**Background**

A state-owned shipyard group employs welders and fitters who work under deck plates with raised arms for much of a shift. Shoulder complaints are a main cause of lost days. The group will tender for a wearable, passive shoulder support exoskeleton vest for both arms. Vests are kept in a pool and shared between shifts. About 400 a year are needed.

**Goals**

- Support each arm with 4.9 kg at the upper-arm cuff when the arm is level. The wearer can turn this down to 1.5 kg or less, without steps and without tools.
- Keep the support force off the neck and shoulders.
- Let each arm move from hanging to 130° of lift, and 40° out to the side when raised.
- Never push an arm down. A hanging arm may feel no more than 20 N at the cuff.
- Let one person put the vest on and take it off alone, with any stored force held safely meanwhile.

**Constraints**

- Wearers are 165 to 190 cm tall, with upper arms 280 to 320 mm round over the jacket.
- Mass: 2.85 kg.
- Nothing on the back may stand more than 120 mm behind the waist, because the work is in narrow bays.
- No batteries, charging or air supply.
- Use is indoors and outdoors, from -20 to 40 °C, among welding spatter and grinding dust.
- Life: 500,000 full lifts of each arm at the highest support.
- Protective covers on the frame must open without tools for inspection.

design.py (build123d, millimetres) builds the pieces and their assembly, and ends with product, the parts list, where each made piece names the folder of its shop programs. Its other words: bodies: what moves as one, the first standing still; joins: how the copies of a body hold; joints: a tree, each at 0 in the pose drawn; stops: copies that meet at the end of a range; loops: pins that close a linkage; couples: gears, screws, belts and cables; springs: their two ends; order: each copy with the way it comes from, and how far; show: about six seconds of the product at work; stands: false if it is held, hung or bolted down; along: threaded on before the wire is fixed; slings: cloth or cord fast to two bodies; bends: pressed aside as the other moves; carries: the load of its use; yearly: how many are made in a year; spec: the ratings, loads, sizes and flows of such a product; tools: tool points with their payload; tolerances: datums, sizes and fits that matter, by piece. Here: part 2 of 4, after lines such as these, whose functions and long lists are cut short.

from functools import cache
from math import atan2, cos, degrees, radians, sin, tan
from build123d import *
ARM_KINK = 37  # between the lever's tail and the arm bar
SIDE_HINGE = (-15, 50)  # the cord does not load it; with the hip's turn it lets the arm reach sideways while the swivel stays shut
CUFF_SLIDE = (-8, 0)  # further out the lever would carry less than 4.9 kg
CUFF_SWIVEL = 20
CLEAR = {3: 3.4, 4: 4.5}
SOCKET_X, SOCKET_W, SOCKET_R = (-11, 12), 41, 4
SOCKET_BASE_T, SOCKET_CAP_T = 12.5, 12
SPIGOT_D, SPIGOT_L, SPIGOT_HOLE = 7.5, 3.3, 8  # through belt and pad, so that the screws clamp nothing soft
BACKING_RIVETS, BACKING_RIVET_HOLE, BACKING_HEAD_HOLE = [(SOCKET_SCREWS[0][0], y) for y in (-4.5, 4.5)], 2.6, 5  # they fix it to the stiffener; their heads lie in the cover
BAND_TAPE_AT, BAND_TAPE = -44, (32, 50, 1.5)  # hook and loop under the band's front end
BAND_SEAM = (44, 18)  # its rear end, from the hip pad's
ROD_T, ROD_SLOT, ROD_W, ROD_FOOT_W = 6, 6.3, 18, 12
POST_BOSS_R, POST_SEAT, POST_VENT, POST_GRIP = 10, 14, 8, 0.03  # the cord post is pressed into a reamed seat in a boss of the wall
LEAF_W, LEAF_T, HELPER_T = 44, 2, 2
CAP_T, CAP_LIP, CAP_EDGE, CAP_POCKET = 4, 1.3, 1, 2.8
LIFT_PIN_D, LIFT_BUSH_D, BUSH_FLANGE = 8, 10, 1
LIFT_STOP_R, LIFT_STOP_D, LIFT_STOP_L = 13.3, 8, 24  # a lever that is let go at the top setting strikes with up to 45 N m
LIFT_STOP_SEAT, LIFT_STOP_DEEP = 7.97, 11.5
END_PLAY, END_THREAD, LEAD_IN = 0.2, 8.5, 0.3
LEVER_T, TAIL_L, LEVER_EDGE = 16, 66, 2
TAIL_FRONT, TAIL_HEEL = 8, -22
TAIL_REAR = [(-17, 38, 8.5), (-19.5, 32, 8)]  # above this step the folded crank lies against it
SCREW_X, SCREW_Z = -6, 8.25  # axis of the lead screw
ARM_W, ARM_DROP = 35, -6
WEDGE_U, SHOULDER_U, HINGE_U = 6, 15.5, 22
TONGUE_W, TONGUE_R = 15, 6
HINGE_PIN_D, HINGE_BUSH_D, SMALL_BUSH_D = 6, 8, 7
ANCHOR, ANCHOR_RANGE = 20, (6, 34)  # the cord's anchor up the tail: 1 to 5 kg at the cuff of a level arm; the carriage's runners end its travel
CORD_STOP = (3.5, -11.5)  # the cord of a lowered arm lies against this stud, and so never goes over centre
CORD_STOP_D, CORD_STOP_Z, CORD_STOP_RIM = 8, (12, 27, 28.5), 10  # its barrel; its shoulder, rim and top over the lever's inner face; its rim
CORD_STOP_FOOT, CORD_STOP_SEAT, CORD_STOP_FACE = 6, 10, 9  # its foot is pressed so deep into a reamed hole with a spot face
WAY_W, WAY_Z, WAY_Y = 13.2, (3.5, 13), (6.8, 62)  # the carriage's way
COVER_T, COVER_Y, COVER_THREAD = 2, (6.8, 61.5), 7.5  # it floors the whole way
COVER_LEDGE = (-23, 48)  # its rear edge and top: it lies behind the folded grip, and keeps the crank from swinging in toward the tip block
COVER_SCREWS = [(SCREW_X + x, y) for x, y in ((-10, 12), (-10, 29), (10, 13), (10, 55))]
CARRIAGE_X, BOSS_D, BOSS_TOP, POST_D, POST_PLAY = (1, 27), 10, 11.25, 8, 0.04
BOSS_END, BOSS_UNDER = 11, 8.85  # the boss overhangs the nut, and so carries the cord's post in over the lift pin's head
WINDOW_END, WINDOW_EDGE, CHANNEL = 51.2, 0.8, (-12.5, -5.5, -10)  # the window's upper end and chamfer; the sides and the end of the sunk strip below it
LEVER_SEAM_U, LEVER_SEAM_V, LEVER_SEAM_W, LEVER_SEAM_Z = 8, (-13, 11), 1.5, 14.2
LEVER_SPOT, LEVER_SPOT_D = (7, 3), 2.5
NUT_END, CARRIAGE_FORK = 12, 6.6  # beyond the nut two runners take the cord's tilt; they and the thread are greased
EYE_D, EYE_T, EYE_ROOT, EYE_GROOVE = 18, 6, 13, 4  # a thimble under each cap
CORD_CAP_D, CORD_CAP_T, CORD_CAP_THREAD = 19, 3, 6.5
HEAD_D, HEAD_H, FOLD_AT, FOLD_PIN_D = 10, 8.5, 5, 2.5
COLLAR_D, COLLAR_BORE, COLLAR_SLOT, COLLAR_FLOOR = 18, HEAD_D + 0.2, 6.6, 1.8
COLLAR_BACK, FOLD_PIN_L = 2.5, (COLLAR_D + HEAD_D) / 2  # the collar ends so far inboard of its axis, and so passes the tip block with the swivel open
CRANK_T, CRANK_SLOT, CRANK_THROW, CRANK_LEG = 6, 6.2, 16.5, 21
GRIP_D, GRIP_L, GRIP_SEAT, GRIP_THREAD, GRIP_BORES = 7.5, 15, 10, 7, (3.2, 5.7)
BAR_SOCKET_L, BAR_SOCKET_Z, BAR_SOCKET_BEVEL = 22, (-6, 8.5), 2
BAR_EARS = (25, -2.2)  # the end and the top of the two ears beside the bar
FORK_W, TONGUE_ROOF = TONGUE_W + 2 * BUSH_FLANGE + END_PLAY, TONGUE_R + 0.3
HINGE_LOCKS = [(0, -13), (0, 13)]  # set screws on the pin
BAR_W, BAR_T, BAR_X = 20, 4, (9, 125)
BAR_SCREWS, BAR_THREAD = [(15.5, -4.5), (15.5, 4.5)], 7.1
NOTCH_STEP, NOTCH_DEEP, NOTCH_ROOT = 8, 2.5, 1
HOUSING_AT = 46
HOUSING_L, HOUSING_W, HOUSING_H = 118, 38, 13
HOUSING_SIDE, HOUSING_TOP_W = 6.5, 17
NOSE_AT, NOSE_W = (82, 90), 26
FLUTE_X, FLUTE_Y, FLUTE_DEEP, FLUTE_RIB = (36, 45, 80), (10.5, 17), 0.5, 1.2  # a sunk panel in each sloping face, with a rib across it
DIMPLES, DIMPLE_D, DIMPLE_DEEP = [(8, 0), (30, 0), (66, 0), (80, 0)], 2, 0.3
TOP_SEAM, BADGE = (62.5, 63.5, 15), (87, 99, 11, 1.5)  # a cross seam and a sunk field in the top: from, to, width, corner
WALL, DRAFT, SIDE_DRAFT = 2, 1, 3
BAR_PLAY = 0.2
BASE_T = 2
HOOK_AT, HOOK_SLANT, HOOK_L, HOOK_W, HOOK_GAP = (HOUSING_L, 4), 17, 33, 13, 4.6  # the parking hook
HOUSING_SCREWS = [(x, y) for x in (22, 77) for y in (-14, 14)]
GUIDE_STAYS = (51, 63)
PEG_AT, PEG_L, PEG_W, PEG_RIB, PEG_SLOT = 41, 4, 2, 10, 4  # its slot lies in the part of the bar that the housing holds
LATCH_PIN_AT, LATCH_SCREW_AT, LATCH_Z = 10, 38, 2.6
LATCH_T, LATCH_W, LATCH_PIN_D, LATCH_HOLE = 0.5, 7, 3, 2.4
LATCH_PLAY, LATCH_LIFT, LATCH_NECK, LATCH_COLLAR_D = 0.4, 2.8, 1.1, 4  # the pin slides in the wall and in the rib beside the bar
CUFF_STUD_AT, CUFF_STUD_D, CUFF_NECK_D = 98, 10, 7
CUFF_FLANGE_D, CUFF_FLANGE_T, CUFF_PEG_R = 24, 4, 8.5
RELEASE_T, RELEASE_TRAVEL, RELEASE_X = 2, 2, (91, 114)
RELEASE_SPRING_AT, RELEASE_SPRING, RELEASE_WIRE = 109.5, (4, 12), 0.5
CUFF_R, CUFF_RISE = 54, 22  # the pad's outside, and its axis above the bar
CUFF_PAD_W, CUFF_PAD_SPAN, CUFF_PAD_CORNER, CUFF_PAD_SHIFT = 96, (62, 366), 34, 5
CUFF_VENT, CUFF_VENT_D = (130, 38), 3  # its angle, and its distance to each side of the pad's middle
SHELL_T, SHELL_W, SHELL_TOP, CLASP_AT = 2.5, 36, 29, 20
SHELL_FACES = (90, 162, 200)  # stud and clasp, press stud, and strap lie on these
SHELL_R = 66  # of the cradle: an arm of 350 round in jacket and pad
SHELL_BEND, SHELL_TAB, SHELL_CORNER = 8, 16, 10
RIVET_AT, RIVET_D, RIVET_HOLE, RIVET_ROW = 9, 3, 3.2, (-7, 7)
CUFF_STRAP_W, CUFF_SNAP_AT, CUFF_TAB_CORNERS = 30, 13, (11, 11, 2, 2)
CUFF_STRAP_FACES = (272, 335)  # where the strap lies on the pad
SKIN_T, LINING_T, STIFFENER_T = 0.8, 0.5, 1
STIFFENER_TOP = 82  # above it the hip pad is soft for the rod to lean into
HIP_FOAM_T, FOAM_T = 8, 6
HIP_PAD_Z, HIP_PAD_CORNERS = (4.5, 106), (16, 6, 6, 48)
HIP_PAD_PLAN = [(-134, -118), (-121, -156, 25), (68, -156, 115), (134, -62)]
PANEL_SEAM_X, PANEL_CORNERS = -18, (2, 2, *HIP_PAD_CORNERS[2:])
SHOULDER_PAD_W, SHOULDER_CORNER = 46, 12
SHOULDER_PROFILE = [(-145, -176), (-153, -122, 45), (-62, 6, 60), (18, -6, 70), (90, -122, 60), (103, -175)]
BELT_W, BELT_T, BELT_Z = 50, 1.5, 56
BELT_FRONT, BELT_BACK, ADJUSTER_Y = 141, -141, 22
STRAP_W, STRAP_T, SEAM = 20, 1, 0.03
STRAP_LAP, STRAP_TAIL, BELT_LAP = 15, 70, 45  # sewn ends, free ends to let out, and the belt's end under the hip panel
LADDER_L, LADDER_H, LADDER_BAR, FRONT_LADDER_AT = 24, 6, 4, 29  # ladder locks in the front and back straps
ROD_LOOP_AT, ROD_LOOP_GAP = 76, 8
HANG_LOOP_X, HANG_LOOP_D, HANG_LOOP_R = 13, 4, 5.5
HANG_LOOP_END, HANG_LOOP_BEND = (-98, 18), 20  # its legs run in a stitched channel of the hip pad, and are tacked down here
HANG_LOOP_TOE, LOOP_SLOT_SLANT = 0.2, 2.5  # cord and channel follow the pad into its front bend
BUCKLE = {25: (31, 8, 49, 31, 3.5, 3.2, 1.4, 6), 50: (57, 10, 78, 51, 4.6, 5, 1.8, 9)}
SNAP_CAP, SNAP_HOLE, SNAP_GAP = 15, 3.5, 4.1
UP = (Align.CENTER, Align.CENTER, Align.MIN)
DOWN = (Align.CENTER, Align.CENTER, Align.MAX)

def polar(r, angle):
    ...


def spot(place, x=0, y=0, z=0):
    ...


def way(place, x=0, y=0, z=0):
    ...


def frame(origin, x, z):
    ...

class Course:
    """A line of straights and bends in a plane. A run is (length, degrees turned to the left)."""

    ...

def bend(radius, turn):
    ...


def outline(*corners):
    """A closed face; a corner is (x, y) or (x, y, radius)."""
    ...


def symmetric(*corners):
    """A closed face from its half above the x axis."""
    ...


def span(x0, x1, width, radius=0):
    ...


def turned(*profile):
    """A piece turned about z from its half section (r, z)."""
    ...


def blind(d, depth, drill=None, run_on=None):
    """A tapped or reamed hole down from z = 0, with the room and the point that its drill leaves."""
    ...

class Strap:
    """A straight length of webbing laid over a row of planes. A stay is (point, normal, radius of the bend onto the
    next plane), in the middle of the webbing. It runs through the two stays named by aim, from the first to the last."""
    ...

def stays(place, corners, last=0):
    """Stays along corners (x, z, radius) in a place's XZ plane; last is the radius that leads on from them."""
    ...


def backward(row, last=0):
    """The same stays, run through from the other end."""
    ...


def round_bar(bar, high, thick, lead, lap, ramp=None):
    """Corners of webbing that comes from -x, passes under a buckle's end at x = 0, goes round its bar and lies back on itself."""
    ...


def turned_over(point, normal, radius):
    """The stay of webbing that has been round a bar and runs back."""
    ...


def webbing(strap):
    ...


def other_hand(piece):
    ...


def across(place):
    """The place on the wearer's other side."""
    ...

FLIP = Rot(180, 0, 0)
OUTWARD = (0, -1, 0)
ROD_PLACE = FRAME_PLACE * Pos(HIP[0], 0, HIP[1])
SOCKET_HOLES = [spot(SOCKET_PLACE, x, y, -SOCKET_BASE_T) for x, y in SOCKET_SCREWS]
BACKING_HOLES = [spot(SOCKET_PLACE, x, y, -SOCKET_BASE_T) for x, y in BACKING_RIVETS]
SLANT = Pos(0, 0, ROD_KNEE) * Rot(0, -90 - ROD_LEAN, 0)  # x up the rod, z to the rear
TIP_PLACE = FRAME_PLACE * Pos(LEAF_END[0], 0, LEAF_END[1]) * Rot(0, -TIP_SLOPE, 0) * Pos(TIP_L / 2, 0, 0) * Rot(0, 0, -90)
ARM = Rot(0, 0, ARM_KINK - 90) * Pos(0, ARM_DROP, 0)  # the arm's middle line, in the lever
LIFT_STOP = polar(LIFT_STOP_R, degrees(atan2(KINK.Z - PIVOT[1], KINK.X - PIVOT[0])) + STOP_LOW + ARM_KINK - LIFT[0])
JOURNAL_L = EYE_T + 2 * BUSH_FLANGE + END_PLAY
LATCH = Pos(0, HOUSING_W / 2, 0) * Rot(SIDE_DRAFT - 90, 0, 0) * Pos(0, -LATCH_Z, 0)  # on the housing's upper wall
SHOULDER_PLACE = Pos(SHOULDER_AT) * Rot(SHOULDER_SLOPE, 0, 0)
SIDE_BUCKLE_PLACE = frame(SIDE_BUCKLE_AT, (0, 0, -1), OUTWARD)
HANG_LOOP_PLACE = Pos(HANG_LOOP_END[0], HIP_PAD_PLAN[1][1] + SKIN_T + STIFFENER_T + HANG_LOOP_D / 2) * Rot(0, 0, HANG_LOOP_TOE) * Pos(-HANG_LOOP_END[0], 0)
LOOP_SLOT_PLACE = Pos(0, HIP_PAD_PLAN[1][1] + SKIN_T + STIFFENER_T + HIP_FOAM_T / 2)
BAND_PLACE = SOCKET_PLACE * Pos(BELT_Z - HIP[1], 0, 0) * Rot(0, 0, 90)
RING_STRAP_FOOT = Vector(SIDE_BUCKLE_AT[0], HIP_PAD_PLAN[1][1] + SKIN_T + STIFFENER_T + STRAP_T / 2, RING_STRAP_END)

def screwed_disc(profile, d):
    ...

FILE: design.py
# ---------------------------------------------------------------- lever and force adjuster

def lever_outline():
    on_arm = lambda u, v, radius=0: (*tuple(spot(ARM, u, v))[:2], radius)
    meeting = lambda x, v, radius: (x, (v + ARM_DROP) / sin(radians(ARM_KINK)) - x / tan(radians(ARM_KINK)), radius)
    end = HINGE_U + TONGUE_R
    relief = 2.1  # beside the tongue, for the cutter
    fork = [(SHOULDER_U, ARM_W / 2, 0), (SHOULDER_U, TONGUE_W / 2 + 2 * relief, 0), (SHOULDER_U - relief, TONGUE_W / 2 + 2 * relief, relief),
            (SHOULDER_U - relief, TONGUE_W / 2, relief), (end, TONGUE_W / 2, 0)]
    return outline((TAIL_FRONT, TAIL_L, 3), (TAIL_REAR[0][0], TAIL_L, 3), *TAIL_REAR, meeting(TAIL_HEEL, -ARM_W / 2, 14), *[on_arm(u, -v, r) for u, v, r in fork],
                   *[on_arm(*corner) for corner in fork[::-1]], meeting(TAIL_FRONT, ARM_W / 2, 12))


def lever_nose():
    """What is left of the lever's arm, seen along the side hinge: (u, z)."""
    end, top = HINGE_U + TONGUE_R, 2 * TONGUE_R
    return outline((-80, 0), (end, 0, TONGUE_R), (end, top, TONGUE_R), (SHOULDER_U, top, 8), (WEDGE_U, LEVER_T), (-80, LEVER_T))


def up_tail(y0, y1, width, radius):
    return Pos(SCREW_X, 0) * Rot(0, 0, 90) * span(y0, y1, width, radius)


def carriage_way():
    return Pos(SCREW_X, 0) * Rot(0, 0, 90) * symmetric((WAY_Y[0], WAY_W / 2, 4.2), (WAY_Y[1], WAY_W / 2, 2.2))


def cover_seat():
    return up_tail(COVER_Y[0] - 0.5, TAIL_L + 6, 50, 4.2)


def lever_window():
    return up_tail(WAY_Y[0] - 0.5, WINDOW_END, BOSS_D + 0.3, 2.7)


def lever_channel():
    rear, front, end = CHANNEL
    return outline(*[(x, y, 2.7) for x, y in ((rear, end), (front, end), (front, WAY_Y[0] + 6), (rear, WAY_Y[0] + 6))])


LEVER_SEAM = [spot(ARM, LEVER_SEAM_U, v) for v in LEVER_SEAM_V]
TICKS = [(SCREW_X + 9, ANCHOR_RANGE[1] - k * (ANCHOR_RANGE[1] - ANCHOR_RANGE[0]) / 4) for k in range(4)]  # 5 to 2 kg
TICK_L, ENGRAVE_W, ENGRAVE_DEEP = 3, 1, 0.4


@cache
def make_right_lever():
    with BuildPart() as lever:
        extrude(lever_outline(), amount=LEVER_T)
        fillet(lever.edges().group_by(Axis.Z)[-1], LEVER_EDGE)
        with BuildSketch(Plane(ARM * Plane.XZ.location)):
            add(lever_nose())
            with Locations((HINGE_U, TONGUE_R)):
                Circle(HINGE_BUSH_D / 2, mode=Mode.SUBTRACT)
        extrude(amount=100, both=True, mode=Mode.INTERSECT)
        extrude(cover_seat(), amount=WAY_Z[0], mode=Mode.SUBTRACT)
        extrude(carriage_way(), amount=WAY_Z[1], mode=Mode.SUBTRACT)
        extrude(lever_window(), amount=LEVER_T, mode=Mode.SUBTRACT)
        chamfer(lever.faces().sort_by(Axis.Z)[-1].inner_wires()[0].edges(), WINDOW_EDGE)
        Hole(LIFT_PIN_D / 2)
        with Locations(Pos(LIFT_STOP) * FLIP):
            add(blind(LIFT_STOP_SEAT, LIFT_STOP_DEEP, LIFT_STOP_D - 0.2, 1), mode=Mode.SUBTRACT)
        with Locations((*CORD_STOP, CORD_STOP_Z[0])):
            Cylinder(CORD_STOP_FACE / 2, LEVER_T, align=UP, mode=Mode.SUBTRACT)
            CounterSinkHole(CORD_STOP_FOOT / 2, CORD_STOP_FOOT / 2 + LEAD_IN, counter_sink_angle=90)  # H7
        with Locations(*[Pos(x, y, WAY_Z[0]) * FLIP for x, y in COVER_SCREWS]):
            add(blind(3, COVER_THREAD), mode=Mode.SUBTRACT)
        with Locations(Pos(SCREW_X, TAIL_L, SCREW_Z) * Rot(-90, 0, 0)):
            Hole(SMALL_BUSH_D / 2, TAIL_L - WAY_Y[1] + 1)
        with BuildSketch(Plane.XY.offset(LEVER_T)):
            with Locations(*TICKS):
                SlotCenterToCenter(TICK_L, ENGRAVE_W)
            with Locations(LEVER_SPOT):
                Circle(LEVER_SPOT_D / 2)
            add(lever_channel())
        extrude(amount=-ENGRAVE_DEEP, mode=Mode.SUBTRACT)
        with BuildSketch(Plane.XY.offset(LEVER_SEAM_Z)):
            SlotCenterPoint((LEVER_SEAM[0] + LEVER_SEAM[1]) / 2, LEVER_SEAM[1], LEVER_SEAM_W)
        extrude(amount=LEVER_T, mode=Mode.SUBTRACT)
    return lever.part


def make_left_lever():
    return other_hand(make_right_lever())


CORD_STOP_H, CORD_STOP_L = (z - CORD_STOP_Z[0] for z in CORD_STOP_Z[1:])
CORD_STOP_PROFILE = [(0, -CORD_STOP_SEAT), (CORD_STOP_FOOT / 2 - LEAD_IN, -CORD_STOP_SEAT), ((CORD_STOP_FOOT + POST_GRIP) / 2, 1 - CORD_STOP_SEAT),
                     ((CORD_STOP_FOOT + POST_GRIP) / 2, 0), (CORD_STOP_D / 2, 0), (CORD_STOP_D / 2, CORD_STOP_H - 1), (CORD_STOP_RIM / 2, CORD_STOP_H),
                     (CORD_STOP_RIM / 2, CORD_STOP_L - 0.5), (CORD_STOP_RIM / 2 - 0.5, CORD_STOP_L), (0, CORD_STOP_L)]


def make_cord_stop():  # its rim keeps the cord from slipping off
    return turned(*CORD_STOP_PROFILE)


def make_lever_cover():
    (low, end), (rear, top), side = COVER_Y, COVER_LEDGE, TAIL_REAR[0][0]
    with BuildPart() as cover:
        with BuildSketch(Plane.XZ):
            add(outline((TAIL_HEEL + 1.2, low, 2), (TAIL_FRONT, low, 2), (TAIL_FRONT, end, 2), (side, end, 2), (side, top, 2), (rear, top, 2),
                        (rear, TAIL_REAR[0][1], 2), TAIL_REAR[1]))
            with Locations(*COVER_SCREWS):
                Circle(CLEAR[3] / 2, mode=Mode.SUBTRACT)
        extrude(amount=COVER_T / 2, both=True)
    return cover.part


CARRIAGE_T = WAY_Z[1] - WAY_Z[0] - END_PLAY
POST_TOP = BOSS_TOP + JOURNAL_L


def carriage_outline():
    half = (WAY_W - END_PLAY) / 2
    return symmetric((CARRIAGE_X[0], half, 5.5), (CARRIAGE_X[1], half, 2))


def carriage_boss(play=0):
    r = BOSS_D / 2 + play
    return symmetric((-r, r, r), (BOSS_END, r, 2.7))


def carriage_fork():
    return span(NUT_END, CARRIAGE_X[1] + 6, CARRIAGE_FORK, 2.6)

def make_carriage():
    with BuildPart() as carriage:
        extrude(carriage_boss(), amount=BOSS_UNDER)
        extrude(carriage_outline(), amount=BOSS_UNDER, mode=Mode.INTERSECT)
        extrude(carriage_outline(), amount=CARRIAGE_T / 2, both=True)
        extrude(carriage_fork(), amount=CARRIAGE_T / 2, both=True, mode=Mode.SUBTRACT)
        extrude(Pos(0, 0, BOSS_UNDER) * carriage_boss(), amount=BOSS_TOP - BOSS_UNDER)
        with Locations((0, 0, BOSS_TOP)):
            Cylinder((POST_D - POST_PLAY) / 2, JOURNAL_L, align=UP)
        with Locations(Rot(0, 90, 0)):
            Hole(5 / 2)
        with Locations((0, 0, POST_TOP)):
            add(blind(4, CORD_CAP_THREAD), mode=Mode.SUBTRACT)
    return carriage.part


POINTER_T = 1.5


def make_pointer():
    with BuildPart() as pointer:
        with BuildSketch(Plane.XZ):
            add(symmetric((-BOSS_D / 2 - 2, BOSS_D / 2 + 2, BOSS_D / 2 + 2), (5, BOSS_D / 2 + 2, 1)))
            add(outline((-6, 0), (0, -14, 0.8), (6, 0)))
            add(carriage_boss(play=0.05), mode=Mode.SUBTRACT)
        extrude(amount=POINTER_T / 2, both=True)
    return pointer.part


CLIP_AT = WAY_Y[1] - TAIL_L - BUSH_FLANGE - 0.1  # groove for DIN 6799 4
LEAD_L, LEAD_THREAD = 59, 7.5  # M5 x 0.8 locks itself
LEAD_SCREW_PROFILE = [(0, -LEAD_L), (2, -LEAD_L), (2.5, 0.5 - LEAD_L), (2.5, CLIP_AT - 0.8), (2, CLIP_AT - 0.8), (2, CLIP_AT), (2.48, CLIP_AT), (2.48, 0),
                      (HEAD_D / 2, 0), (HEAD_D / 2, HEAD_H - 0.5), (HEAD_D / 2 - 0.5, HEAD_H), (0, HEAD_H)]


def make_lead_screw():
    with BuildPart() as screw:
        add(turned(*LEAD_SCREW_PROFILE))
        with Locations((0, 0, FOLD_AT - CRANK_T / 2)):
            Box(HEAD_D, CRANK_SLOT, HEAD_H, align=UP, mode=Mode.SUBTRACT)
        with Locations(Pos(0, 0, FOLD_AT) * Rot(90, 0, 0)):
            Hole(FOLD_PIN_D / 2)
    return screw.part


def make_crank_collar():
    """With the crank folded, x points inboard."""
    with BuildPart() as collar:
        Cylinder(COLLAR_D / 2, HEAD_H, align=UP)
        chamfer(collar.edges().group_by(Axis.Z)[-1], CAP_EDGE)
        Hole(COLLAR_BORE / 2)
        with Locations((0, 0, COLLAR_FLOOR)):
            Box(COLLAR_SLOT, COLLAR_D, HEAD_H, align=UP, mode=Mode.SUBTRACT)
        split(bisect_by=Plane.YZ.offset(COLLAR_BACK), keep=Keep.BOTTOM)
        with Locations(Pos(0, 0, FOLD_AT) * Rot(0, 90, 0)):
            Hole(FOLD_PIN_D / 2)
    return collar.part


def make_crank():
    """Folded along the tail it locks the lead screw; turned over, it winds it. It is wound with the arm raised, where it clears the hanger and the cord pulls least."""
    half = CRANK_T / 2
    with BuildPart() as crank:
        with BuildSketch(Plane.XZ):
            add(outline((-half, -half, half), (CRANK_THROW - half, -half, 2), (CRANK_THROW - half, -CRANK_LEG), (CRANK_THROW + half, -CRANK_LEG),
                        (CRANK_THROW + half, half, 7), (-half, half, half)))
            Circle(FOLD_PIN_D / 2, mode=Mode.SUBTRACT)
        extrude(amount=half, both=True)
        with Locations(Pos(CRANK_THROW, 0, -CRANK_LEG) * FLIP):
            add(blind(3, GRIP_THREAD), mode=Mode.SUBTRACT)
    return crank.part


def make_crank_grip():
    with BuildPart() as grip:
        Cylinder(GRIP_D / 2, GRIP_L, align=UP)
        with Locations((0, 0, GRIP_L)):
            CounterBoreHole(GRIP_BORES[0] / 2, GRIP_BORES[1] / 2, GRIP_L - GRIP_SEAT)
    return grip.part


def make_cord_eye():
    """The thimble that a spliced eye of the cord lies round."""
    with BuildPart() as eye:
        with BuildSketch(Plane.XZ):
            add(span(LIFT_BUSH_D / 2, EYE_D / 2, EYE_T))
            with Locations((EYE_ROOT, 0)):
                SlotOverall(EYE_ROOT, EYE_GROOVE, mode=Mode.SUBTRACT)
        revolve(axis=Axis.Z)
    return eye.part


CORD_CAP_PROFILE = [(0, 0), (CORD_CAP_D / 2, 0), (CORD_CAP_D / 2, CORD_CAP_T - 0.8), (CORD_CAP_D / 2 - 0.8, CORD_CAP_T), (0, CORD_CAP_T)]


def make_cord_cap():
    return screwed_disc(CORD_CAP_PROFILE, 4)


# ---------------------------------------------------------------- arm

def bar_socket_profile():
    """Seen along the side hinge. The two slopes of its heel stop on the lever's shoulder."""
    reach, (low, high) = HINGE_U - SHOULDER_U, BAR_SOCKET_Z
    heel = lambda z, angle: ((z * sin(radians(angle)) - reach) / cos(radians(angle)), z)
    return outline(heel(low + 2, SIDE_HINGE[0]), (-3, low), (BAR_EARS[0], low), BAR_EARS, (BAR_SOCKET_L, BAR_EARS[1]), (BAR_SOCKET_L, high - BAR_SOCKET_BEVEL),
                   (BAR_SOCKET_L - BAR_SOCKET_BEVEL, high), heel(high, SIDE_HINGE[1]), heel(high - 2, SIDE_HINGE[1]), (-4.4, 4.4), (-5.7, 2.2), (-5.9, -1))


def tongue_pocket():
    return span(-14, TONGUE_R + 3, FORK_W, 2.7)


def roof_notch():
    """Lets the roof pass the tongue as the hinge opens."""
    return span(-14, 3.5, FORK_W, 2.7)


def bar_seat():
    return span(BAR_X[0] - 3, BAR_SOCKET_L + 8, BAR_W + 0.4, 2.7)


SOCKET_SEAMS = [[(11, -7), (7, -7, 2), (7, 7, 2), (11, 7)], *[[(14, y), (16, y)] for y in (-7, 7)]]


def make_bar_socket():
    with BuildPart() as socket:
        with BuildSketch(Plane.XZ):
            add(bar_socket_profile())
            Circle(HINGE_PIN_D / 2, mode=Mode.SUBTRACT)
        extrude(amount=ARM_W / 2, both=True)
        with BuildSketch(Plane.YZ):
            with Locations(*[(side * ARM_W / 2, BAR_SOCKET_Z[1]) for side in (-1, 1)]):
                RegularPolygon(BAR_SOCKET_BEVEL, 4)
        extrude(amount=BAR_SOCKET_L, both=True, mode=Mode.SUBTRACT)
        for face, top in ((tongue_pocket(), TONGUE_ROOF), (roof_notch(), BAR_SOCKET_Z[1]), (bar_seat(), BAR_SOCKET_Z[0] + BAR_T)):
            with BuildSketch(Plane.XY.offset(top)):
                add(face)
            extrude(amount=-LEVER_T, mode=Mode.SUBTRACT)
        with Locations(*[Pos(x, y, BAR_SOCKET_Z[0] + BAR_T) * FLIP for x, y in BAR_SCREWS]):
            add(blind(4, BAR_THREAD), mode=Mode.SUBTRACT)
        with Locations(*[(x, y, BAR_SOCKET_Z[0]) for x, y in HINGE_LOCKS]):
            Hole(3 / 2, -BAR_SOCKET_Z[0])
        with BuildSketch(Plane.XY.offset(BAR_SOCKET_Z[1])):
            for seam in SOCKET_SEAMS:
                add(Course.through(seam).strip(-ENGRAVE_W / 2, ENGRAVE_W / 2))
                with Locations(seam[0], seam[-1]):
                    Circle(ENGRAVE_W / 2)
        extrude(amount=-ENGRAVE_DEEP, mode=Mode.SUBTRACT)
    return socket.part


def make_arm_bar():
    settings = range(CUFF_SLIDE[0], CUFF_SLIDE[1] + 1, NOTCH_STEP)
    half = (LATCH_PIN_D + LATCH_PLAY) / 2
    notch = span(-half, half, 2 * NOTCH_DEEP, NOTCH_ROOT)  # square flanks
    with BuildPart() as bar:
        with BuildSketch():
            add(span(*BAR_X, BAR_W, 1.5))
            with Locations((HOUSING_AT + PEG_AT + sum(CUFF_SLIDE) / 2, 0)):
                SlotOverall(CUFF_SLIDE[1] - CUFF_SLIDE[0] + PEG_L, PEG_SLOT, mode=Mode.SUBTRACT)
            with Locations(*[(HOUSING_AT + LATCH_PIN_AT + x, y) for x in settings for y in (-BAR_W / 2, BAR_W / 2)]):
                add(notch, mode=Mode.SUBTRACT)
        extrude(amount=BAR_T)
        with Locations(*BAR_SCREWS):
            Hole(CLEAR[4] / 2)
    return bar.part


def housing_plan(inset=0, half=None, end=HOUSING_L):
    wide, narrow = (half, half - 0.5) if half else (HOUSING_W / 2 - inset, NOSE_W / 2 - inset)
    return symmetric((inset, wide), (NOSE_AT[0] - inset / 3, wide), (NOSE_AT[1] - inset / 3, narrow), (end - inset - 2, narrow), (end - inset, narrow - 2))


def housing_body(wall=0):
    """The faceted outside of the arm housing, or with a wall the room inside it."""
    side = HOUSING_SIDE - wall / 2
    with BuildPart() as body:
        loft([housing_plan(wall),
              Pos(0, 0, side) * housing_plan(wall + side * tan(radians(SIDE_DRAFT))),
              Pos(0, 0, HOUSING_H - wall) * housing_plan(wall + HOUSING_H * tan(radians(SIDE_DRAFT)), HOUSING_TOP_W / 2 - wall / 3, HOUSING_L - 9 + wall)], ruled=True)
        if not wall:
            eave, (point, start, end), (high, low) = HOUSING_W / 2 - side * tan(radians(SIDE_DRAFT)), FLUTE_X, FLUTE_Y
            floor = lambda y: side + (eave - y) * (HOUSING_H - side) / (eave - HOUSING_TOP_W / 2) - FLUTE_DEEP
            for hand in (-1, 1):
                for corners in ([(point, low), (start, low), (start, high)], [(start + FLUTE_RIB, low), (end, low), (end, high), (start + FLUTE_RIB, high)]):
                    panel = Wire.make_polygon([(x, hand * y, floor(y)) for x, y in corners])
                    extrude(Face(panel), amount=2 * FLUTE_DEEP, dir=(0, 0, 1), mode=Mode.SUBTRACT)
            for field in (TOP_SEAM, BADGE):
                extrude(Pos(0, 0, HOUSING_H) * span(*field), amount=-FLUTE_DEEP, taper=SIDE_DRAFT, mode=Mode.SUBTRACT)
            with Locations(*[(x, y, HOUSING_H) for x, y in DIMPLES]):
                Cone(DIMPLE_D / 2 - DIMPLE_DEEP, DIMPLE_D / 2, DIMPLE_DEEP, align=DOWN, mode=Mode.SUBTRACT)
    return body.part


def housing_windows():
    """Openings in the housing's walls, all open toward its base: for the bar, the latch pin and the release buttons."""
    high = BAR_T + 2 * BAR_PLAY
    with BuildPart() as windows:
        with BuildSketch():
            for x, long, wide in ((0, 2 * WALL + 2, BAR_W + 0.6), (LATCH_PIN_AT, LATCH_PIN_D + LATCH_PLAY, HOUSING_W + 4),
                                  (sum(RELEASE_X) / 2, RELEASE_X[1] - RELEASE_X[0] + 0.6, NOSE_W + 4)):
                with Locations((x, 0)):
                    Rectangle(long, wide)
        extrude(amount=high, taper=DRAFT)
    return windows.part


def housing_ribs():
    """Guides, bosses and the stop peg, as they hang from the roof."""
    over = BAR_T + 2 * BAR_PLAY
    with BuildPart() as ribs:
        for side in (-1, 1):
            extrude(Pos(0, side * (BAR_W / 2 + BAR_PLAY + 0.85)) * span(0, NOSE_AT[0] - 2, 1.5), amount=HOUSING_H, taper=-DRAFT / 2)
            for x in GUIDE_STAYS:
                extrude(Pos(x, side * 15) * span(-0.6, 0.6, 8), amount=HOUSING_H, taper=-DRAFT / 2)
            extrude(Pos(0, side * 5.2, over) * span(0, NOSE_AT[0] + 4, 1.2), amount=HOUSING_H, taper=-DRAFT / 2)
            extrude(Pos(LATCH_SCREW_AT, side * 15) * span(-2.1, 2.1, 8), amount=HOUSING_H, taper=-DRAFT / 2)
        extrude(Pos(RELEASE_SPRING_AT, 0, over) * span(-0.6, 0.6, NOSE_W), amount=HOUSING_H, taper=-DRAFT / 2)
        with Locations(*HOUSING_SCREWS):
            Cone(3.3, 3.5, HOUSING_H, align=UP)
        extrude(Pos(PEG_AT, 0, over) * span(-PEG_RIB / 2, PEG_RIB / 2, PEG_W), amount=HOUSING_H, taper=-DRAFT / 2)
        with BuildSketch(Pos(PEG_AT, 0, over)):
            SlotOverall(PEG_L, PEG_W)
        extrude(amount=0.6 - over, taper=DRAFT / 2)
        with Locations((CUFF_STUD_AT, 0, over)):
            Cone(CUFF_STUD_D / 2 + 1.8, CUFF_STUD_D / 2 + 2, HOUSING_H, align=UP)
        add(housing_body(WALL / 2), mode=Mode.INTERSECT)
    return ribs.part


def housing_pins():
    """Cored holes: pilots for the screws, and the bearing of the cuff stud's tip."""
    with BuildPart() as pins:
        with Locations(*HOUSING_SCREWS):
            add(turned((0, 0), (1.2, 0), (1.15, 7.3), (0.3, 8.3), (0, 8.3)))
        with Locations((CUFF_STUD_AT, 0, 0)):
            Cone(CUFF_STUD_D / 2 + 0.2, CUFF_STUD_D / 2 + 0.08, HOUSING_H - WALL, align=UP)
    return pins.part


@cache
def housing_moulding():
    with BuildPart() as housing:
        add(housing_body())
        add(housing_body(WALL), mode=Mode.SUBTRACT)
        add(housing_ribs())
        add(housing_windows(), mode=Mode.SUBTRACT)
        add(housing_pins(), mode=Mode.SUBTRACT)
    return housing.part


LATCH_PILOT = (1.7, 7)


def make_arm_housing():
    with BuildPart() as housing:
        add(housing_moulding())
        with Locations(*[place * Pos(LATCH_SCREW_AT, 0, 0) for place in (LATCH, across(LATCH))]):
            add(blind(LATCH_PILOT[0], LATCH_PILOT[1], LATCH_PILOT[0], 0), mode=Mode.SUBTRACT)
    return housing.part


def make_housing_base():
    """Its nose is the hook that the belt's loop parks the arm by."""
    ends = [Vector(CUFF_STUD_AT, 0) + polar(CUFF_PEG_R, 180 + angle) for angle in (1 - CUFF_SWIVEL, 0, CUFF_SWIVEL - 1)]
    hook, half, gap, throat = Pos(HOOK_AT) * Rot(0, 0, -HOOK_SLANT), HOOK_W / 2, HOOK_GAP / 2, HOOK_L - (HOOK_W - HOOK_GAP) / 2
    with BuildPart() as base:
        with BuildSketch(Plane.XZ):
            add(housing_plan())
            add(hook * outline((-6, -half), (HOOK_L, -half, half), (HOOK_L, half, half), (12, half, 2), (12, gap, 2), (throat, gap, gap), (throat, -gap, gap),
                               (12 - HOOK_GAP, -gap, 3), (12 - HOOK_GAP, half, 2), (-6, half)))
            add(span(14, 70, 12, 5), mode=Mode.SUBTRACT)
            SlotArc(Edge.make_three_point_arc(*ends), 3.3, mode=Mode.SUBTRACT)
            with Locations(*HOUSING_SCREWS):
                Circle(3.2 / 2, mode=Mode.SUBTRACT)
            with Locations((CUFF_STUD_AT, 0)):
                Circle(CUFF_STUD_D / 2 + 0.1, mode=Mode.SUBTRACT)
        extrude(amount=BASE_T / 2, both=True)
    return base.part


def latch_course():
    """A thumb tab, then a shallow bow that presses the pin into its notch."""
    return Course.through([(-3, 5), (4, 0, 4), (15, 0, 12), (24, 0.8, 12), (33, 0, 12), (LATCH_SCREW_AT + 5, 0)])


def make_latch_spring():
    with BuildPart() as latch:
        with BuildSketch(Plane.XZ):
            add(latch_course().strip(0, LATCH_T))
        extrude(amount=LATCH_W / 2, both=True)
        with Locations((LATCH_PIN_AT, 0), (LATCH_SCREW_AT, 0)):
            Hole(LATCH_HOLE / 2)
    return latch.part


LATCH_PIN_L = (HOUSING_W - BAR_W) / 2 + NOTCH_DEEP - NOTCH_ROOT / 2
LATCH_PIN_SHANK = [(0, -LATCH_PIN_L), (1.2, -LATCH_PIN_L), (LATCH_PIN_D / 2, 0.3 - LATCH_PIN_L), (LATCH_PIN_D / 2, -WALL - LATCH_LIFT - 1.5), (LATCH_COLLAR_D / 2, -WALL - LATCH_LIFT - 1.5),
                   (LATCH_COLLAR_D / 2, -WALL - LATCH_LIFT), (LATCH_PIN_D / 2, -WALL - LATCH_LIFT), (LATCH_PIN_D / 2, 0), (1.1, 0)]


def make_latch_pin():
    """Its head is riveted over a shim, so that the latch spring can rock under it; its collar ends the lift."""
    return turned(*LATCH_PIN_SHANK, (1.1, LATCH_NECK), (2, LATCH_NECK), (2, LATCH_NECK + 1, 0.8), (0, LATCH_NECK + 1))


def make_release_button():
    """Two of these lie back to back, and each hooks behind the cuff stud's head from the far side."""
    (a, b), foot, seat = RELEASE_X, NOSE_W / 2 + RELEASE_TRAVEL, RELEASE_SPRING[1] / 2
    near, far = (RELEASE_SPRING_AT + side * (RELEASE_SPRING[0] / 2 + 0.2) for side in (-1, 1))
    top = Plane.XY.offset(RELEASE_T)
    with BuildPart() as button:
        with BuildSketch(top):  # finger pad and spring seat
            add(outline((a - 1, foot), (near - 2, foot), (near - 2, seat - 3), (near, seat - 3), (near, seat), (far, seat), (far, seat - 3), (b, seat - 3),
                        (b, foot), (b + 2.5, foot), (b + 2.5, foot + 5, 3), (a + 10, foot + 7, 12), (a - 1, foot + 3, 1)))
        extrude(amount=-2 * RELEASE_T + 0.1, taper=DRAFT)
        with BuildSketch(top):  # hook, with a shoulder that keeps the button in while the cuff is off
            add(outline((a, foot + 1), (a, 10.5), (a - 2.5, 10.5), (a - 2.5, -8, 2), (near - 2.3, -8, 2), (near - 2.3, 10), (near - 1, 10), (near - 1, foot + 1)))
            with Locations((CUFF_STUD_AT, (CUFF_STUD_D - CUFF_NECK_D) / 2 + 0.3)):
                Circle(CUFF_STUD_D / 2 + 0.3, mode=Mode.SUBTRACT)
        extrude(amount=-RELEASE_T + 0.1)
    return button.part


# ---------------------------------------------------------------- cuff: x points up, y along the arm and z outward

STUD_NECK = (BASE_T + 0.2, BASE_T + 2 * RELEASE_T + 0.45)
CUFF_STUD_PROFILE = [(0, 12.5), (CUFF_NECK_D / 2 - 0.7, 12.5), (CUFF_STUD_D / 2, 10.3), (CUFF_STUD_D / 2, STUD_NECK[1]), (CUFF_NECK_D / 2, STUD_NECK[1]),
                     (CUFF_NECK_D / 2, STUD_NECK[0]), (CUFF_STUD_D / 2, STUD_NECK[0]), (CUFF_STUD_D / 2, 0), (CUFF_FLANGE_D / 2, 0),
                     (CUFF_FLANGE_D / 2, -CUFF_FLANGE_T), (0, -CUFF_FLANGE_T)]
CUFF_SCREWS = [(0, -7.5), (0, 7.5)]


def make_cuff_stud():
    with BuildPart() as stud:
        add(turned(*CUFF_STUD_PROFILE))
        with Locations((-CUFF_PEG_R, 0), *CUFF_SCREWS):
            Hole(3 / 2)
    return stud.part


def on_cuff(angle, radius, along=0):
    """A place on the plane that touches the cuff at that angle; x runs on round the arm."""
    return Rot(0, 90 - angle, 0) * Pos(-along, 0, radius) * Rot(0, 0, 180)


STUD_ON_SHELL = on_cuff(SHELL_FACES[0], CUFF_R + SHELL_T + CUFF_FLANGE_T, CUFF_RISE) * Rot(0, 0, 90)
SNAP_ON_SHELL = on_cuff(SHELL_FACES[1], CUFF_R + SHELL_T, -CUFF_SNAP_AT)
CLASP_ON_SHELL = on_cuff(SHELL_FACES[0], CUFF_R + SHELL_T, -CLASP_AT)
SHELL_KINK = SHELL_FACES[1] - SHELL_FACES[0]
CRADLE_AXIS = on_cuff(SHELL_FACES[0], CUFF_R - SHELL_R, (CUFF_R - SHELL_R) * tan(radians(SHELL_KINK / 2))).position
LIP_ON_SHELL = Pos(CRADLE_AXIS) * on_cuff(SHELL_FACES[2], SHELL_R + SHELL_T)
STRAP_RIVETS = [LIP_ON_SHELL * Pos(RIVET_AT, y, 0) for y in RIVET_ROW]


def shell_course():
    """The shell's inside: an open cradle down the arm's outside and under it. Only pad and strap go round the rest, and so take any girth."""
    stud, snap, strap = SHELL_FACES
    flat = lambda radius: (radius - SHELL_BEND) * tan(radians(SHELL_KINK / 2))
    return Course(polar(CUFF_R, stud) - polar(SHELL_TOP, stud + 90), stud + 90,
                  [(SHELL_TOP + flat(CUFF_R), 0), bend(SHELL_BEND, SHELL_KINK), (flat(SHELL_R), 0), bend(SHELL_R, strap - snap), (SHELL_TAB, 0)])


def make_cuff_shell():
    course = shell_course()
    with BuildPart() as shell:
        with BuildSketch(Plane.XZ):
            add(course.strip(-SHELL_T, 0))
        extrude(amount=SHELL_W / 2, both=True)
        add(corner_cuts(course, Plane.XZ, (-SHELL_W / 2, SHELL_W / 2), [SHELL_CORNER] * 4), mode=Mode.SUBTRACT)
        with Locations(*[STUD_ON_SHELL * Pos(x, y, -CUFF_FLANGE_T - SHELL_T) * FLIP for x, y in CUFF_SCREWS]):
            Hole(CLEAR[3] / 2, 3)
        with Locations(SNAP_ON_SHELL):
            Hole(SNAP_HOLE / 2, 3)
        with Locations(CLASP_ON_SHELL, *STRAP_RIVETS):
            Hole(RIVET_HOLE / 2, 3)
    return shell.part


# ---------------------------------------------------------------- pads

def corner_cuts(course, plane, edges, radii):
    """What rounds the corners of a band along a course: at its start low and high, then at its end high and low."""
    cuts = []
    for (s, inward), (edge, upward), r in zip([(0, 1)] * 2 + [(course.length, -1)] * 2, [(edges[0], 1), (edges[1], -1), (edges[1], -1), (edges[0], 1)], radii):
        point, angle = course.at(s)
        corner = plane.location * Pos(point.X, point.Y, edge) * Rot(0, 0, angle) * Rot(90, 0, 0)
        with BuildPart() as cut:
            with BuildSketch(Plane(corner)):
                Rectangle(2 * r, 2 * r)
                with Locations((inward * r, upward * r)):
                    Circle(r, mode=Mode.SUBTRACT)
            extrude(amount=12, both=True)
        cuts.append(cut.part)
    return cuts


class Pad:
    """A sewn pad: layers that lie to the left of a course, between two edges, with a binding round them."""

    def __init__(self, course, plane, edges, corners, layers):
        self.course, self.plane, self.edges, self.corners = course, plane, edges, corners
        self.thick, self.layers = 0, {}
        for name, thick in layers.items():
            self.layers[name] = (self.thick, self.thick + thick)
            self.thick += thick

    def point(self, s, across, depth):
        point = self.course.at(s, depth)[0]
        return self.plane.from_local_coords((point.X, point.Y, across))

    def rim(self):
        (low, high), end = self.edges, self.course.length
        return outline(*[(*corner, r) for corner, r in zip(((0, low), (0, high), (end, high), (end, low)), self.corners)]).outer_wire()

    def curved_cuts(self):
        """The corner cuts of a pad whose ends are curved: square to its face all the way."""
        for (s, inward), (edge, upward), r in zip([(0, 1)] * 2 + [(self.course.length, -1)] * 2,
                                                  [(self.edges[0], 1), (self.edges[1], -1), (self.edges[1], -1), (self.edges[0], 1)], self.corners):
            arc = [Vector(r, r) + polar(r + 0.05, angle) for angle in range(180, 271, 9)]
            middle = [self.point(s + inward * r / 2, edge, depth) for depth in (-2, self.thick + 5)]
            sections = []
            for origin in middle:
                def cast(p):
                    a, b = (self.point(s + inward * p.X, edge + upward * p.Y, depth) for depth in (0, 1))
                    return a + (b - a) * ((origin - a).dot(middle[1] - middle[0]) / (b - a).dot(middle[1] - middle[0]))
                corner = cast(Vector(-2, -2))
                sections.append(Wire([Edge.make_spline([cast(p) for p in arc], parameters=list(range(len(arc)))),
                                      Edge.make_line(cast(arc[-1]), corner), Edge.make_line(corner, cast(arc[0]))]))
            yield Solid.make_loft(sections, ruled=True)

    def layer(self, name):
        cuts = list(self.curved_cuts()) if self.course.runs[0][1] else corner_cuts(self.course, self.plane, self.edges, self.corners)
        with BuildPart() as layer:
            with BuildSketch(self.plane.offset(self.edges[0])):
                add(self.course.strip(*self.layers[name]))
            extrude(amount=self.edges[1] - self.edges[0])
            add(cuts, mode=Mode.SUBTRACT)
        return layer.part

    def binding(self):
        """Half-round edge binding, sold by the metre; its ends meet in a butt seam."""
        rim, r = self.rim(), self.thick / 2
        centre, count = Vector(self.course.length / 2, sum(self.edges) / 2), round(rim.length / 4)
        sections = []
        for k in range(count + 1):
            share = k / count * (1 - 0.5 / rim.length)
            p, out = rim.position_at(share), rim.tangent_at(share).cross(Vector(0, 0, 1))
            out *= 1 if out.dot(p - centre) > 0 else -1
            a, crown, b = (self.point((p + out * reach).X, (p + out * reach).Y, depth) for reach, depth in ((0.02, 0), (0.85 * r, r), (0.02, 2 * r)))
            sections.append(Wire([Edge.make_three_point_arc(a, crown, b), Edge.make_line(b, a)]))
        with BuildPart() as binding:
            add(Solid.make_loft(sections))
        return binding.part


HIP_PAD = Pad(Course.through(HIP_PAD_PLAN), Plane.XY, HIP_PAD_Z, HIP_PAD_CORNERS,
              {"cover": SKIN_T, "stiffener": STIFFENER_T, "foam": HIP_FOAM_T, "lining": LINING_T})
HIP_PLATE = Pad(HIP_PAD.course.between(0, sum(length for length, _ in HIP_PAD.course.runs[:3])), Plane.XY, (HIP_PAD_Z[0], STIFFENER_TOP), (*HIP_PAD_CORNERS[:2], 3, 3),
                {"cover": SKIN_T, "stiffener": STIFFENER_T})  # the pad is stiffened as far as its front curve
SHOULDER_PAD = Pad(Course.through(SHOULDER_PROFILE[::-1]), Plane.XZ, (-SHOULDER_PAD_W / 2, SHOULDER_PAD_W / 2), [SHOULDER_CORNER] * 4,
                   {"cover": SKIN_T, "foam": FOAM_T, "lining": LINING_T})
CUFF_PAD = Pad(Course(polar(CUFF_R, CUFF_PAD_SPAN[0]), CUFF_PAD_SPAN[0] + 90, [bend(CUFF_R, CUFF_PAD_SPAN[1] - CUFF_PAD_SPAN[0])]), Plane.XZ,
               (-CUFF_PAD_W / 2, CUFF_PAD_W / 2), [CUFF_PAD_CORNER] * 4, {"cover": SKIN_T, "foam": FOAM_T, "lining": LINING_T})


def with_socket_holes(piece, rivet_hole=None):
    with BuildPart() as pierced:
        add(piece)
        with Locations(*[Pos(hole) * Rot(90, 0, 0) for hole in SOCKET_HOLES]):
            Hole(SPIGOT_HOLE / 2, 6)
        if rivet_hole:
            with Locations(*[Pos(hole) * Rot(90, 0, 0) for hole in BACKING_HOLES]):
                Hole(rivet_hole / 2, 6)
    return pierced.part


def make_right_hip_cover():
    return with_socket_holes(HIP_PAD.layer("cover"), BACKING_HEAD_HOLE)


def make_right_hip_stiffener():
    return with_socket_holes(HIP_PLATE.layer("stiffener"), BACKING_RIVET_HOLE)


def loop_slot():
    return loop_channel(run_on=1).strip(-HANG_LOOP_D - 0.4, HANG_LOOP_D + 0.4)


def make_right_hip_foam():
    with BuildPart() as foam:
        add(HIP_PAD.layer("foam"))
        extrude(LOOP_SLOT_PLACE * (Plane.XZ * loop_slot()), amount=HIP_FOAM_T, dir=polar(1, 90 + LOOP_SLOT_SLANT), both=True, mode=Mode.SUBTRACT)
    return foam.part


def make_right_hip_lining():
    return HIP_PAD.layer("lining")

@cache
def make_right_hip_binding():
    with BuildPart() as binding:
        add(HIP_PAD.binding())
        extrude(HANG_LOOP_PLACE * Pos(HANG_LOOP_X, 0, HIP_PAD_Z[1] - 1) * span(-HANG_LOOP_D - 0.3, HANG_LOOP_D + 0.3, HANG_LOOP_D + 0.2), amount=HIP_FOAM_T, mode=Mode.SUBTRACT)
        with Locations(RING_STRAP_FOOT):
            Box(STRAP_W + 0.6, STRAP_T + 0.2, HIP_PAD_Z[1], align=UP, mode=Mode.SUBTRACT)
    return binding.part


def panel_course():
    """It stands one belt further off at the front, where the belt's end is sewn back under it."""
    (x0, y0, radius), (x1, y1) = HIP_PAD_PLAN[2:]
    shift = (BELT_T + SEAM) / sin(atan2(y1 - y0, x1 - x0))
    return Course.through([(PANEL_SEAM_X, y0), (x0 + shift, y0, radius), (x1 + shift, y1)])


def make_right_hip_panel():
    """The smooth front panel, under which the belt runs."""
    with BuildPart() as panel:
        with BuildSketch(Plane.XY.offset(HIP_PAD_Z[0])):
            add(panel_course().strip(-BELT_T - SKIN_T, -BELT_T))
        extrude(amount=HIP_PAD_Z[1] - HIP_PAD_Z[0])
        add(corner_cuts(panel_course(), Plane.XY, HIP_PAD_Z, PANEL_CORNERS), mode=Mode.SUBTRACT)
    return panel.part


def make_left_hip_cover():
    return other_hand(make_right_hip_cover())


def make_left_hip_stiffener():
    return other_hand(make_right_hip_stiffener())


def make_left_hip_foam():
    return other_hand(make_right_hip_foam())


def make_left_hip_lining():
    return other_hand(make_right_hip_lining())


def make_left_hip_binding():
    return other_hand(make_right_hip_binding())


def make_left_hip_panel():
    return other_hand(make_right_hip_panel())


def make_shoulder_cover():
    return SHOULDER_PAD.layer("cover")


def make_shoulder_foam():
    return SHOULDER_PAD.layer("foam")


def make_shoulder_lining():
    return SHOULDER_PAD.layer("lining")


def make_shoulder_binding():
    return SHOULDER_PAD.binding()


def make_cuff_cover():
    with BuildPart() as cover:
        add(CUFF_PAD.layer("cover"))
        with Locations(*[on_cuff(CUFF_VENT[0], CUFF_R) * Pos(0, side * CUFF_VENT[1], 0) for side in (-1, 1)]):
            Hole(CUFF_VENT_D / 2, 3)
    return cover.part


def make_cuff_foam():
    return CUFF_PAD.layer("foam")


def make_cuff_lining():
    return CUFF_PAD.layer("lining")


def make_cuff_binding():
    return CUFF_PAD.binding()


# ---------------------------------------------------------------- straps

def on_shoulder(leg, distance, y=0, layer=1):
    """Point and normal for webbing sewn on a straight of the shoulder pad, so far from that straight's rear corner."""
    a, b = (Vector(c[0], 0, c[1]) for c in SHOULDER_PROFILE[leg:leg + 2])
    along = (b - a).normalized()
    normal = Vector(-along.Z, 0, along.X)
    return spot(SHOULDER_PLACE, *(a + along * distance + normal * (STRAP_T * (layer - 0.5)) + Vector(0, y, 0))), way(SHOULDER_PLACE, *normal)


def between(a, b, facing, radius):
    """The stay of a free run from a to b, turned as nearly as it can be the way that facing points."""
    a, b, facing = Vector(a), Vector(b), Vector(facing)
    along = (b - a).normalized()
    return (a + b) / 2, facing - along * facing.dot(along), radius


FRONT_BUCKLE = frame((BELT_FRONT, 0, BELT_Z), (0, 1, 0), (1, 0, 0))
ADJUSTER = frame((BELT_BACK, ADJUSTER_Y, BELT_Z), (0, 1, 0), (-1, 0, 0))
ADJUSTER_L, ADJUSTER_H, ADJUSTER_BAR = 30, 8, 5
TAIL = (84, 26, 20)  # the belt's free end: length, droop, hem


def belt_strap(tail):
    """From the front buckle round the right hip to the adjuster; the other side is its mirror, sewn in place of the tail."""
    _, high, long, _, _, bar, _, _ = BUCKLE[BELT_W]
    front = backward(stays(FRONT_BUCKLE * Pos(-long / 2, 0, 0), round_bar(bar, high, BELT_T, 4, 2, ramp=6)), 8)
    course, hip = HIP_PAD.course.beside(-BELT_T / 2), []
    radii = [30] + [length / radians(turn) for length, turn in course.runs if turn]
    for (start, length, _), radius in zip([run for run in course.spans() if not run[2]], radii):
        point, angle = course.at(start + length / 2)
        hip.insert(0, (point + Vector(0, 0, BELT_Z), polar(1, angle - 90), radius))
    point, angle = course.at(course.length - BELT_LAP, -BELT_T - SEAM)
    front.insert(0, turned_over(point + Vector(0, 0, BELT_Z), polar(1, angle - 90), 8 + BELT_T + SEAM))
    end = (ADJUSTER if tail else Pos(0, -2 * ADJUSTER_Y, 0) * ADJUSTER) * Pos(-ADJUSTER_L / 2, 0, 0)
    back = stays(end, round_bar(ADJUSTER_BAR, ADJUSTER_H, BELT_T, 10, 30))
    if tail:
        hang = Vector(-cos(radians(TAIL[1])), -0.1, -sin(radians(TAIL[1]))).normalized()
        point, normal, _ = back[2]
        normal, crease = normal.normalized(), (hang - Vector(0, -1, 0)).normalized()
        hem = frame(point + Vector(0, -20, 0) + hang * TAIL[0], hang, crease * (2 * normal.dot(crease)) - normal)
        back[2:] = [(point, normal, 4), *stays(hem, [(-TAIL[2], 0), (0, 0, 2.3), (0, 6.2, 2.3), (-5, 6.2, 3), (-10, BELT_T + SEAM, 3), (-TAIL[2], BELT_T + SEAM)])]
    return Strap([*front, *hip, *back], BELT_W, BELT_T, aim=(0, len(front)))


def make_right_belt_strap():
    return with_socket_holes(belt_strap(True).solid())


def make_left_belt_strap():
    return other_hand(with_socket_holes(belt_strap(False).solid()))


def socket_band():
    """Bridges the hip socket and hides it. Its rear end is sewn to the belt; its front end peels off to bare the socket's screws."""
    x, low, high = SOCKET_W / 2 + BELT_T, BELT_T / 2 - SOCKET_BASE_T, SOCKET_CAP_T + BELT_T
    end, taped, back = BAND_TAPE_AT - BAND_TAPE[0] / 2, low + BAND_TAPE[2], BAND_PLACE.inverse()
    sewn = [(spot(back, point.X, point.Y, BELT_Z), way(back, *polar(1, angle - 90)), HIP_PAD_PLAN[1][2] + 1.5 * BELT_T)
            for point, angle in (HIP_PAD.course.at(s, -1.5 * BELT_T) for s in BAND_SEAM)]
    return Strap([*stays(Location(), [(end, taped), (-x - 2, taped, 2.5), (-x, high, 3), (x, high, 3), (x + 1, 0)], 2.5), *sewn], BELT_W, BELT_T)


def loop_channel(run_on=0):
    x, z = HANG_LOOP_END
    return Course.through([(x - run_on, z), (HANG_LOOP_X, z, HANG_LOOP_BEND), (HANG_LOOP_X, HIP_PAD_Z[1] + 10)])


def ring_strap():
    """Ties the harness down to the belt: from the hip stiffener up through the pad's binding, round the bar of the side buckle's plug, and sewn back on itself."""
    _, high, long, socket, _, bar, _, _ = BUCKLE[25]
    end = Pos(long - socket, 0, 0) * Rot(0, 0, 180)
    foot, (lead, *loop) = spot((SIDE_BUCKLE_PLACE * end).inverse(), *RING_STRAP_FOOT), round_bar(bar, high, STRAP_T, high + STRAP_LAP + 1, STRAP_LAP)
    return Strap(stays(end, [(foot.X, foot.Z), (lead[0] - 5, foot.Z, 4), (*lead, 4), *loop]), STRAP_W, STRAP_T)


TAB_L = 20


def buckle_tab():
    _, high, _, socket, _, bar, _, _ = BUCKLE[25]
    return Strap(stays(Pos(-socket, 0, 0), round_bar(bar, high, STRAP_T, TAB_L, TAB_L - high)), 25, STRAP_T)


def on_tab(layer):
    """Where a side strap is sewn to the buckle tab: right behind it (-1) or one layer further back (-2)."""
    _, high, _, socket, *_ = BUCKLE[25]
    return spot(SIDE_BUCKLE_PLACE, -socket - 9, 0, 0.1 * high + STRAP_T * (layer - 0.5)), Vector(OUTWARD)


def through_ladder(place, end):
    """Stays of webbing that comes from -x, goes round the near bar of a ladder lock and runs back so far."""
    return stays(place * Pos(-LADDER_L / 2, 0, 0), round_bar(LADDER_BAR, LADDER_H, STRAP_T, 4, end))


def front_stays():
    return [(*on_tab(-1), 40), ((-38, -152, 260), (0.3, -1, 0), 20), ((78, -106, 378), (0.75, -1, 0), 12), (*on_shoulder(4, 20), 0)]


def front_ladder_place():
    run = Strap(front_stays(), STRAP_W, STRAP_T)
    return run.places[2] * Pos(run.crease(2, 0, 0) - FRONT_LADDER_AT, 0, STRAP_T / 2 - 0.1 * LADDER_H)


def front_strap():
    """Its free end sets the length of the harness from belt to shoulder."""
    foot, (point, normal, radius) = front_stays()[:2]
    *loop, (lap, facing, _) = through_ladder(front_ladder_place(), 2)
    run, layer = Strap(front_stays(), STRAP_W, STRAP_T), STRAP_T + SEAM
    end = spot(run.places[1], run.crease(2, 0, 0) - FRONT_LADDER_AT - LADDER_L / 2 - STRAP_TAIL, 0, layer)
    return Strap([foot, (point, normal, radius), *loop, (lap, facing, radius + layer), turned_over(end, Vector(normal), 0)], STRAP_W, STRAP_T, aim=(0, 3))


def front_tab():
    return doubled(through_ladder(front_ladder_place() * Rot(0, 0, 180), 2), front_stays()[3][:2], 12, STRAP_W)


def rear_strap():
    return Strap([(*on_tab(-2), 12), ((-120, -124, 310), (-1, -0.75, 0), 12), (*on_shoulder(0, 30), 0)], STRAP_W, STRAP_T)


ROD_LOOP_PLACE = ROD_PLACE * SLANT * Pos(ROD_LOOP_AT, 0, 0) * Rot(0, 0, 90)


def rod_loop():
    x, z = ROD_W / 2 + STRAP_T / 2, ROD_LOOP_GAP
    return Strap(stays(Location(), [(4, STRAP_T + SEAM - z), (-x, STRAP_T + SEAM - z, 4), (-x, z, 6), (x, z, 6), (x, -z, 4), (-5, -z)]), STRAP_W, STRAP_T)


def rod_strap():
    foot, facing = spot(ROD_LOOP_PLACE, 0, 8, -ROD_LOOP_GAP - STRAP_T), way(ROD_LOOP_PLACE, z=1)
    return Strap([(foot, facing, 10), (*on_shoulder(0, 30, layer=2), 0)], STRAP_W, STRAP_T)


def tether():
    """From the button on the tip cap in to the shoulder pad."""
    level = LEAF_T / 2 + CAP_T + STRAP_T / 2
    start, edge = spot(TIP_PLACE, 12, 0, level), spot(TIP_PLACE, -38, 0, level)
    land, normal = on_shoulder(1, 108, -16)
    return Strap([(start, way(TIP_PLACE, z=1), 3), between(edge, land, (0, 1, 0), 3), (*on_shoulder(1, 108, 18), 0)], STRAP_W, STRAP_T)


def doubled(loop, pad, radius, width=25):
    """A strap that goes from the shoulder pad round a bar and back, with both ends sewn to the pad."""
    point, normal = pad
    return Strap([(point, normal, radius), *loop[:-1], (*loop[-1][:2], radius + STRAP_T + SEAM),
                  turned_over(point + normal * (STRAP_T + SEAM), normal, 0)], width, STRAP_T, aim=(1, 2))


def back_strap():
    return Strap([(*on_shoulder(1, 72, -18), 30), *through_ladder(back_slider_place(), STRAP_TAIL)], 25, STRAP_T, aim=(1, 2))


def back_tab():
    pad = [Vector(v.X, -v.Y, v.Z) for v in on_shoulder(1, 72, -18)]
    return doubled(through_ladder(back_slider_place() * Rot(0, 0, 180), 4), pad, 30)


def back_slider_place():
    edge, normal = on_shoulder(1, 72, 34)
    return frame((edge.X, 0, edge.Z), (0, 1, 0), (normal.X, 0, normal.Z))


def chest_buckle_place():
    edge, normal = on_shoulder(3, 104, 32)
    return frame((edge.X, 0, edge.Z), (0, 1, 0), (normal.X, 0, normal.Z))


def chest_strap(tail):
    """The right one is sewn round the buckle's socket; the left one is threaded through its plug and has a free end."""
    _, high, long, _, _, bar, _, _ = BUCKLE[25]
    loop = stays(chest_buckle_place() * Pos(-long / 2, 0, 0), round_bar(bar, high, STRAP_T, 4, STRAP_TAIL if tail else 4))
    pad = on_shoulder(3, 104, -16)
    return Strap([(*pad, 10), *loop], 25, STRAP_T, aim=(1, 2)) if tail else doubled(loop, pad, 10)


def cuff_strap():
    """From its rivets round the pad and the clasp's bar, and back through the slider: it closes on arms of 250 to 350 round."""
    at = lambda place, radius: (place.position, way(place, z=1), radius)
    bar, (_, *turn, top, _, _) = CLASP_ON_SHELL * Pos(CLASP_END, 0, 0), round_bar(CLASP_BAR, LADDER_H, STRAP_T, 0, 0)
    (inner, upper), layer = (on_cuff(angle, CUFF_R + STRAP_T) for angle in CUFF_STRAP_FACES), STRAP_T + SEAM
    return Strap([at(LIP_ON_SHELL * Pos(0, 0, STRAP_T / 2), 4), at(inner, 50), at(upper, 50), at(SLIDER_ON_CUFF, 2), *stays(bar, [(0, turn[0][1]), *turn, top[:2]], 3),
                  *[turned_over(*at(place * Pos(0, 0, layer), 50 + layer)) for place in (SLIDER_ON_CUFF, upper, inner)]], CUFF_STRAP_W, STRAP_T)


CLASP_END, CLASP_BAR = -17, 3
SLIDER_ON_CUFF = on_cuff(16, CUFF_R + STRAP_T, 16)


def cuff_tab():
    """Sewn to the cuff's cover, it passes over the shell and snaps on."""
    high, low = SNAP_GAP + SKIN_T / 2, SKIN_T / 2 - SHELL_T
    return Course.through([(-13, high), (SHELL_W / 2, high, 5), (SHELL_W / 2 + 9, low, 5), (SHELL_W / 2 + 24, low)])


def make_cuff_tab():
    with BuildPart() as tab:
        with BuildSketch(Plane.XZ):
            add(cuff_tab().strip(-SKIN_T / 2, SKIN_T / 2))
        extrude(amount=CUFF_SNAP_AT, both=True)
        add(corner_cuts(cuff_tab(), Plane.XZ, (-CUFF_SNAP_AT, CUFF_SNAP_AT), CUFF_TAB_CORNERS), mode=Mode.SUBTRACT)
        Hole(SNAP_HOLE / 2)
    return tab.part


def make_socket_band():
    return webbing(socket_band())


def make_hang_loop():
    """Doubled shock cord. Drawn out of the hip pad by 165 and laid in the arm's hook, it parks the lever with about 80 N while the wearer dresses."""
    apart, flare, r = HANG_LOOP_D / 2 + 0.1, 20, 20
    up, down = loop_channel().beside(-apart), loop_channel().beside(apart)
    leg = (HANG_LOOP_R * cos(radians(flare)) - apart - r * (1 - cos(radians(flare)))) / sin(radians(flare))
    bight = [bend(r, -flare), (leg, 0), bend(HANG_LOOP_R, 180 + 2 * flare), (leg, 0), bend(r, -flare)]
    path = Plane.XZ * Wire(list(Course(up.start, up.angle, [*up.runs, *bight, *[(length, -turn) for length, turn in down.runs[::-1]]]).edges(0)))
    with BuildPart() as loop:
        with BuildSketch(Plane(origin=path @ 0, z_dir=path % 0)):
            Circle(HANG_LOOP_D / 2)
        sweep(path=path)
    return loop.part


def make_ring_strap():
    return webbing(ring_strap())


def make_buckle_tab():
    return webbing(buckle_tab())
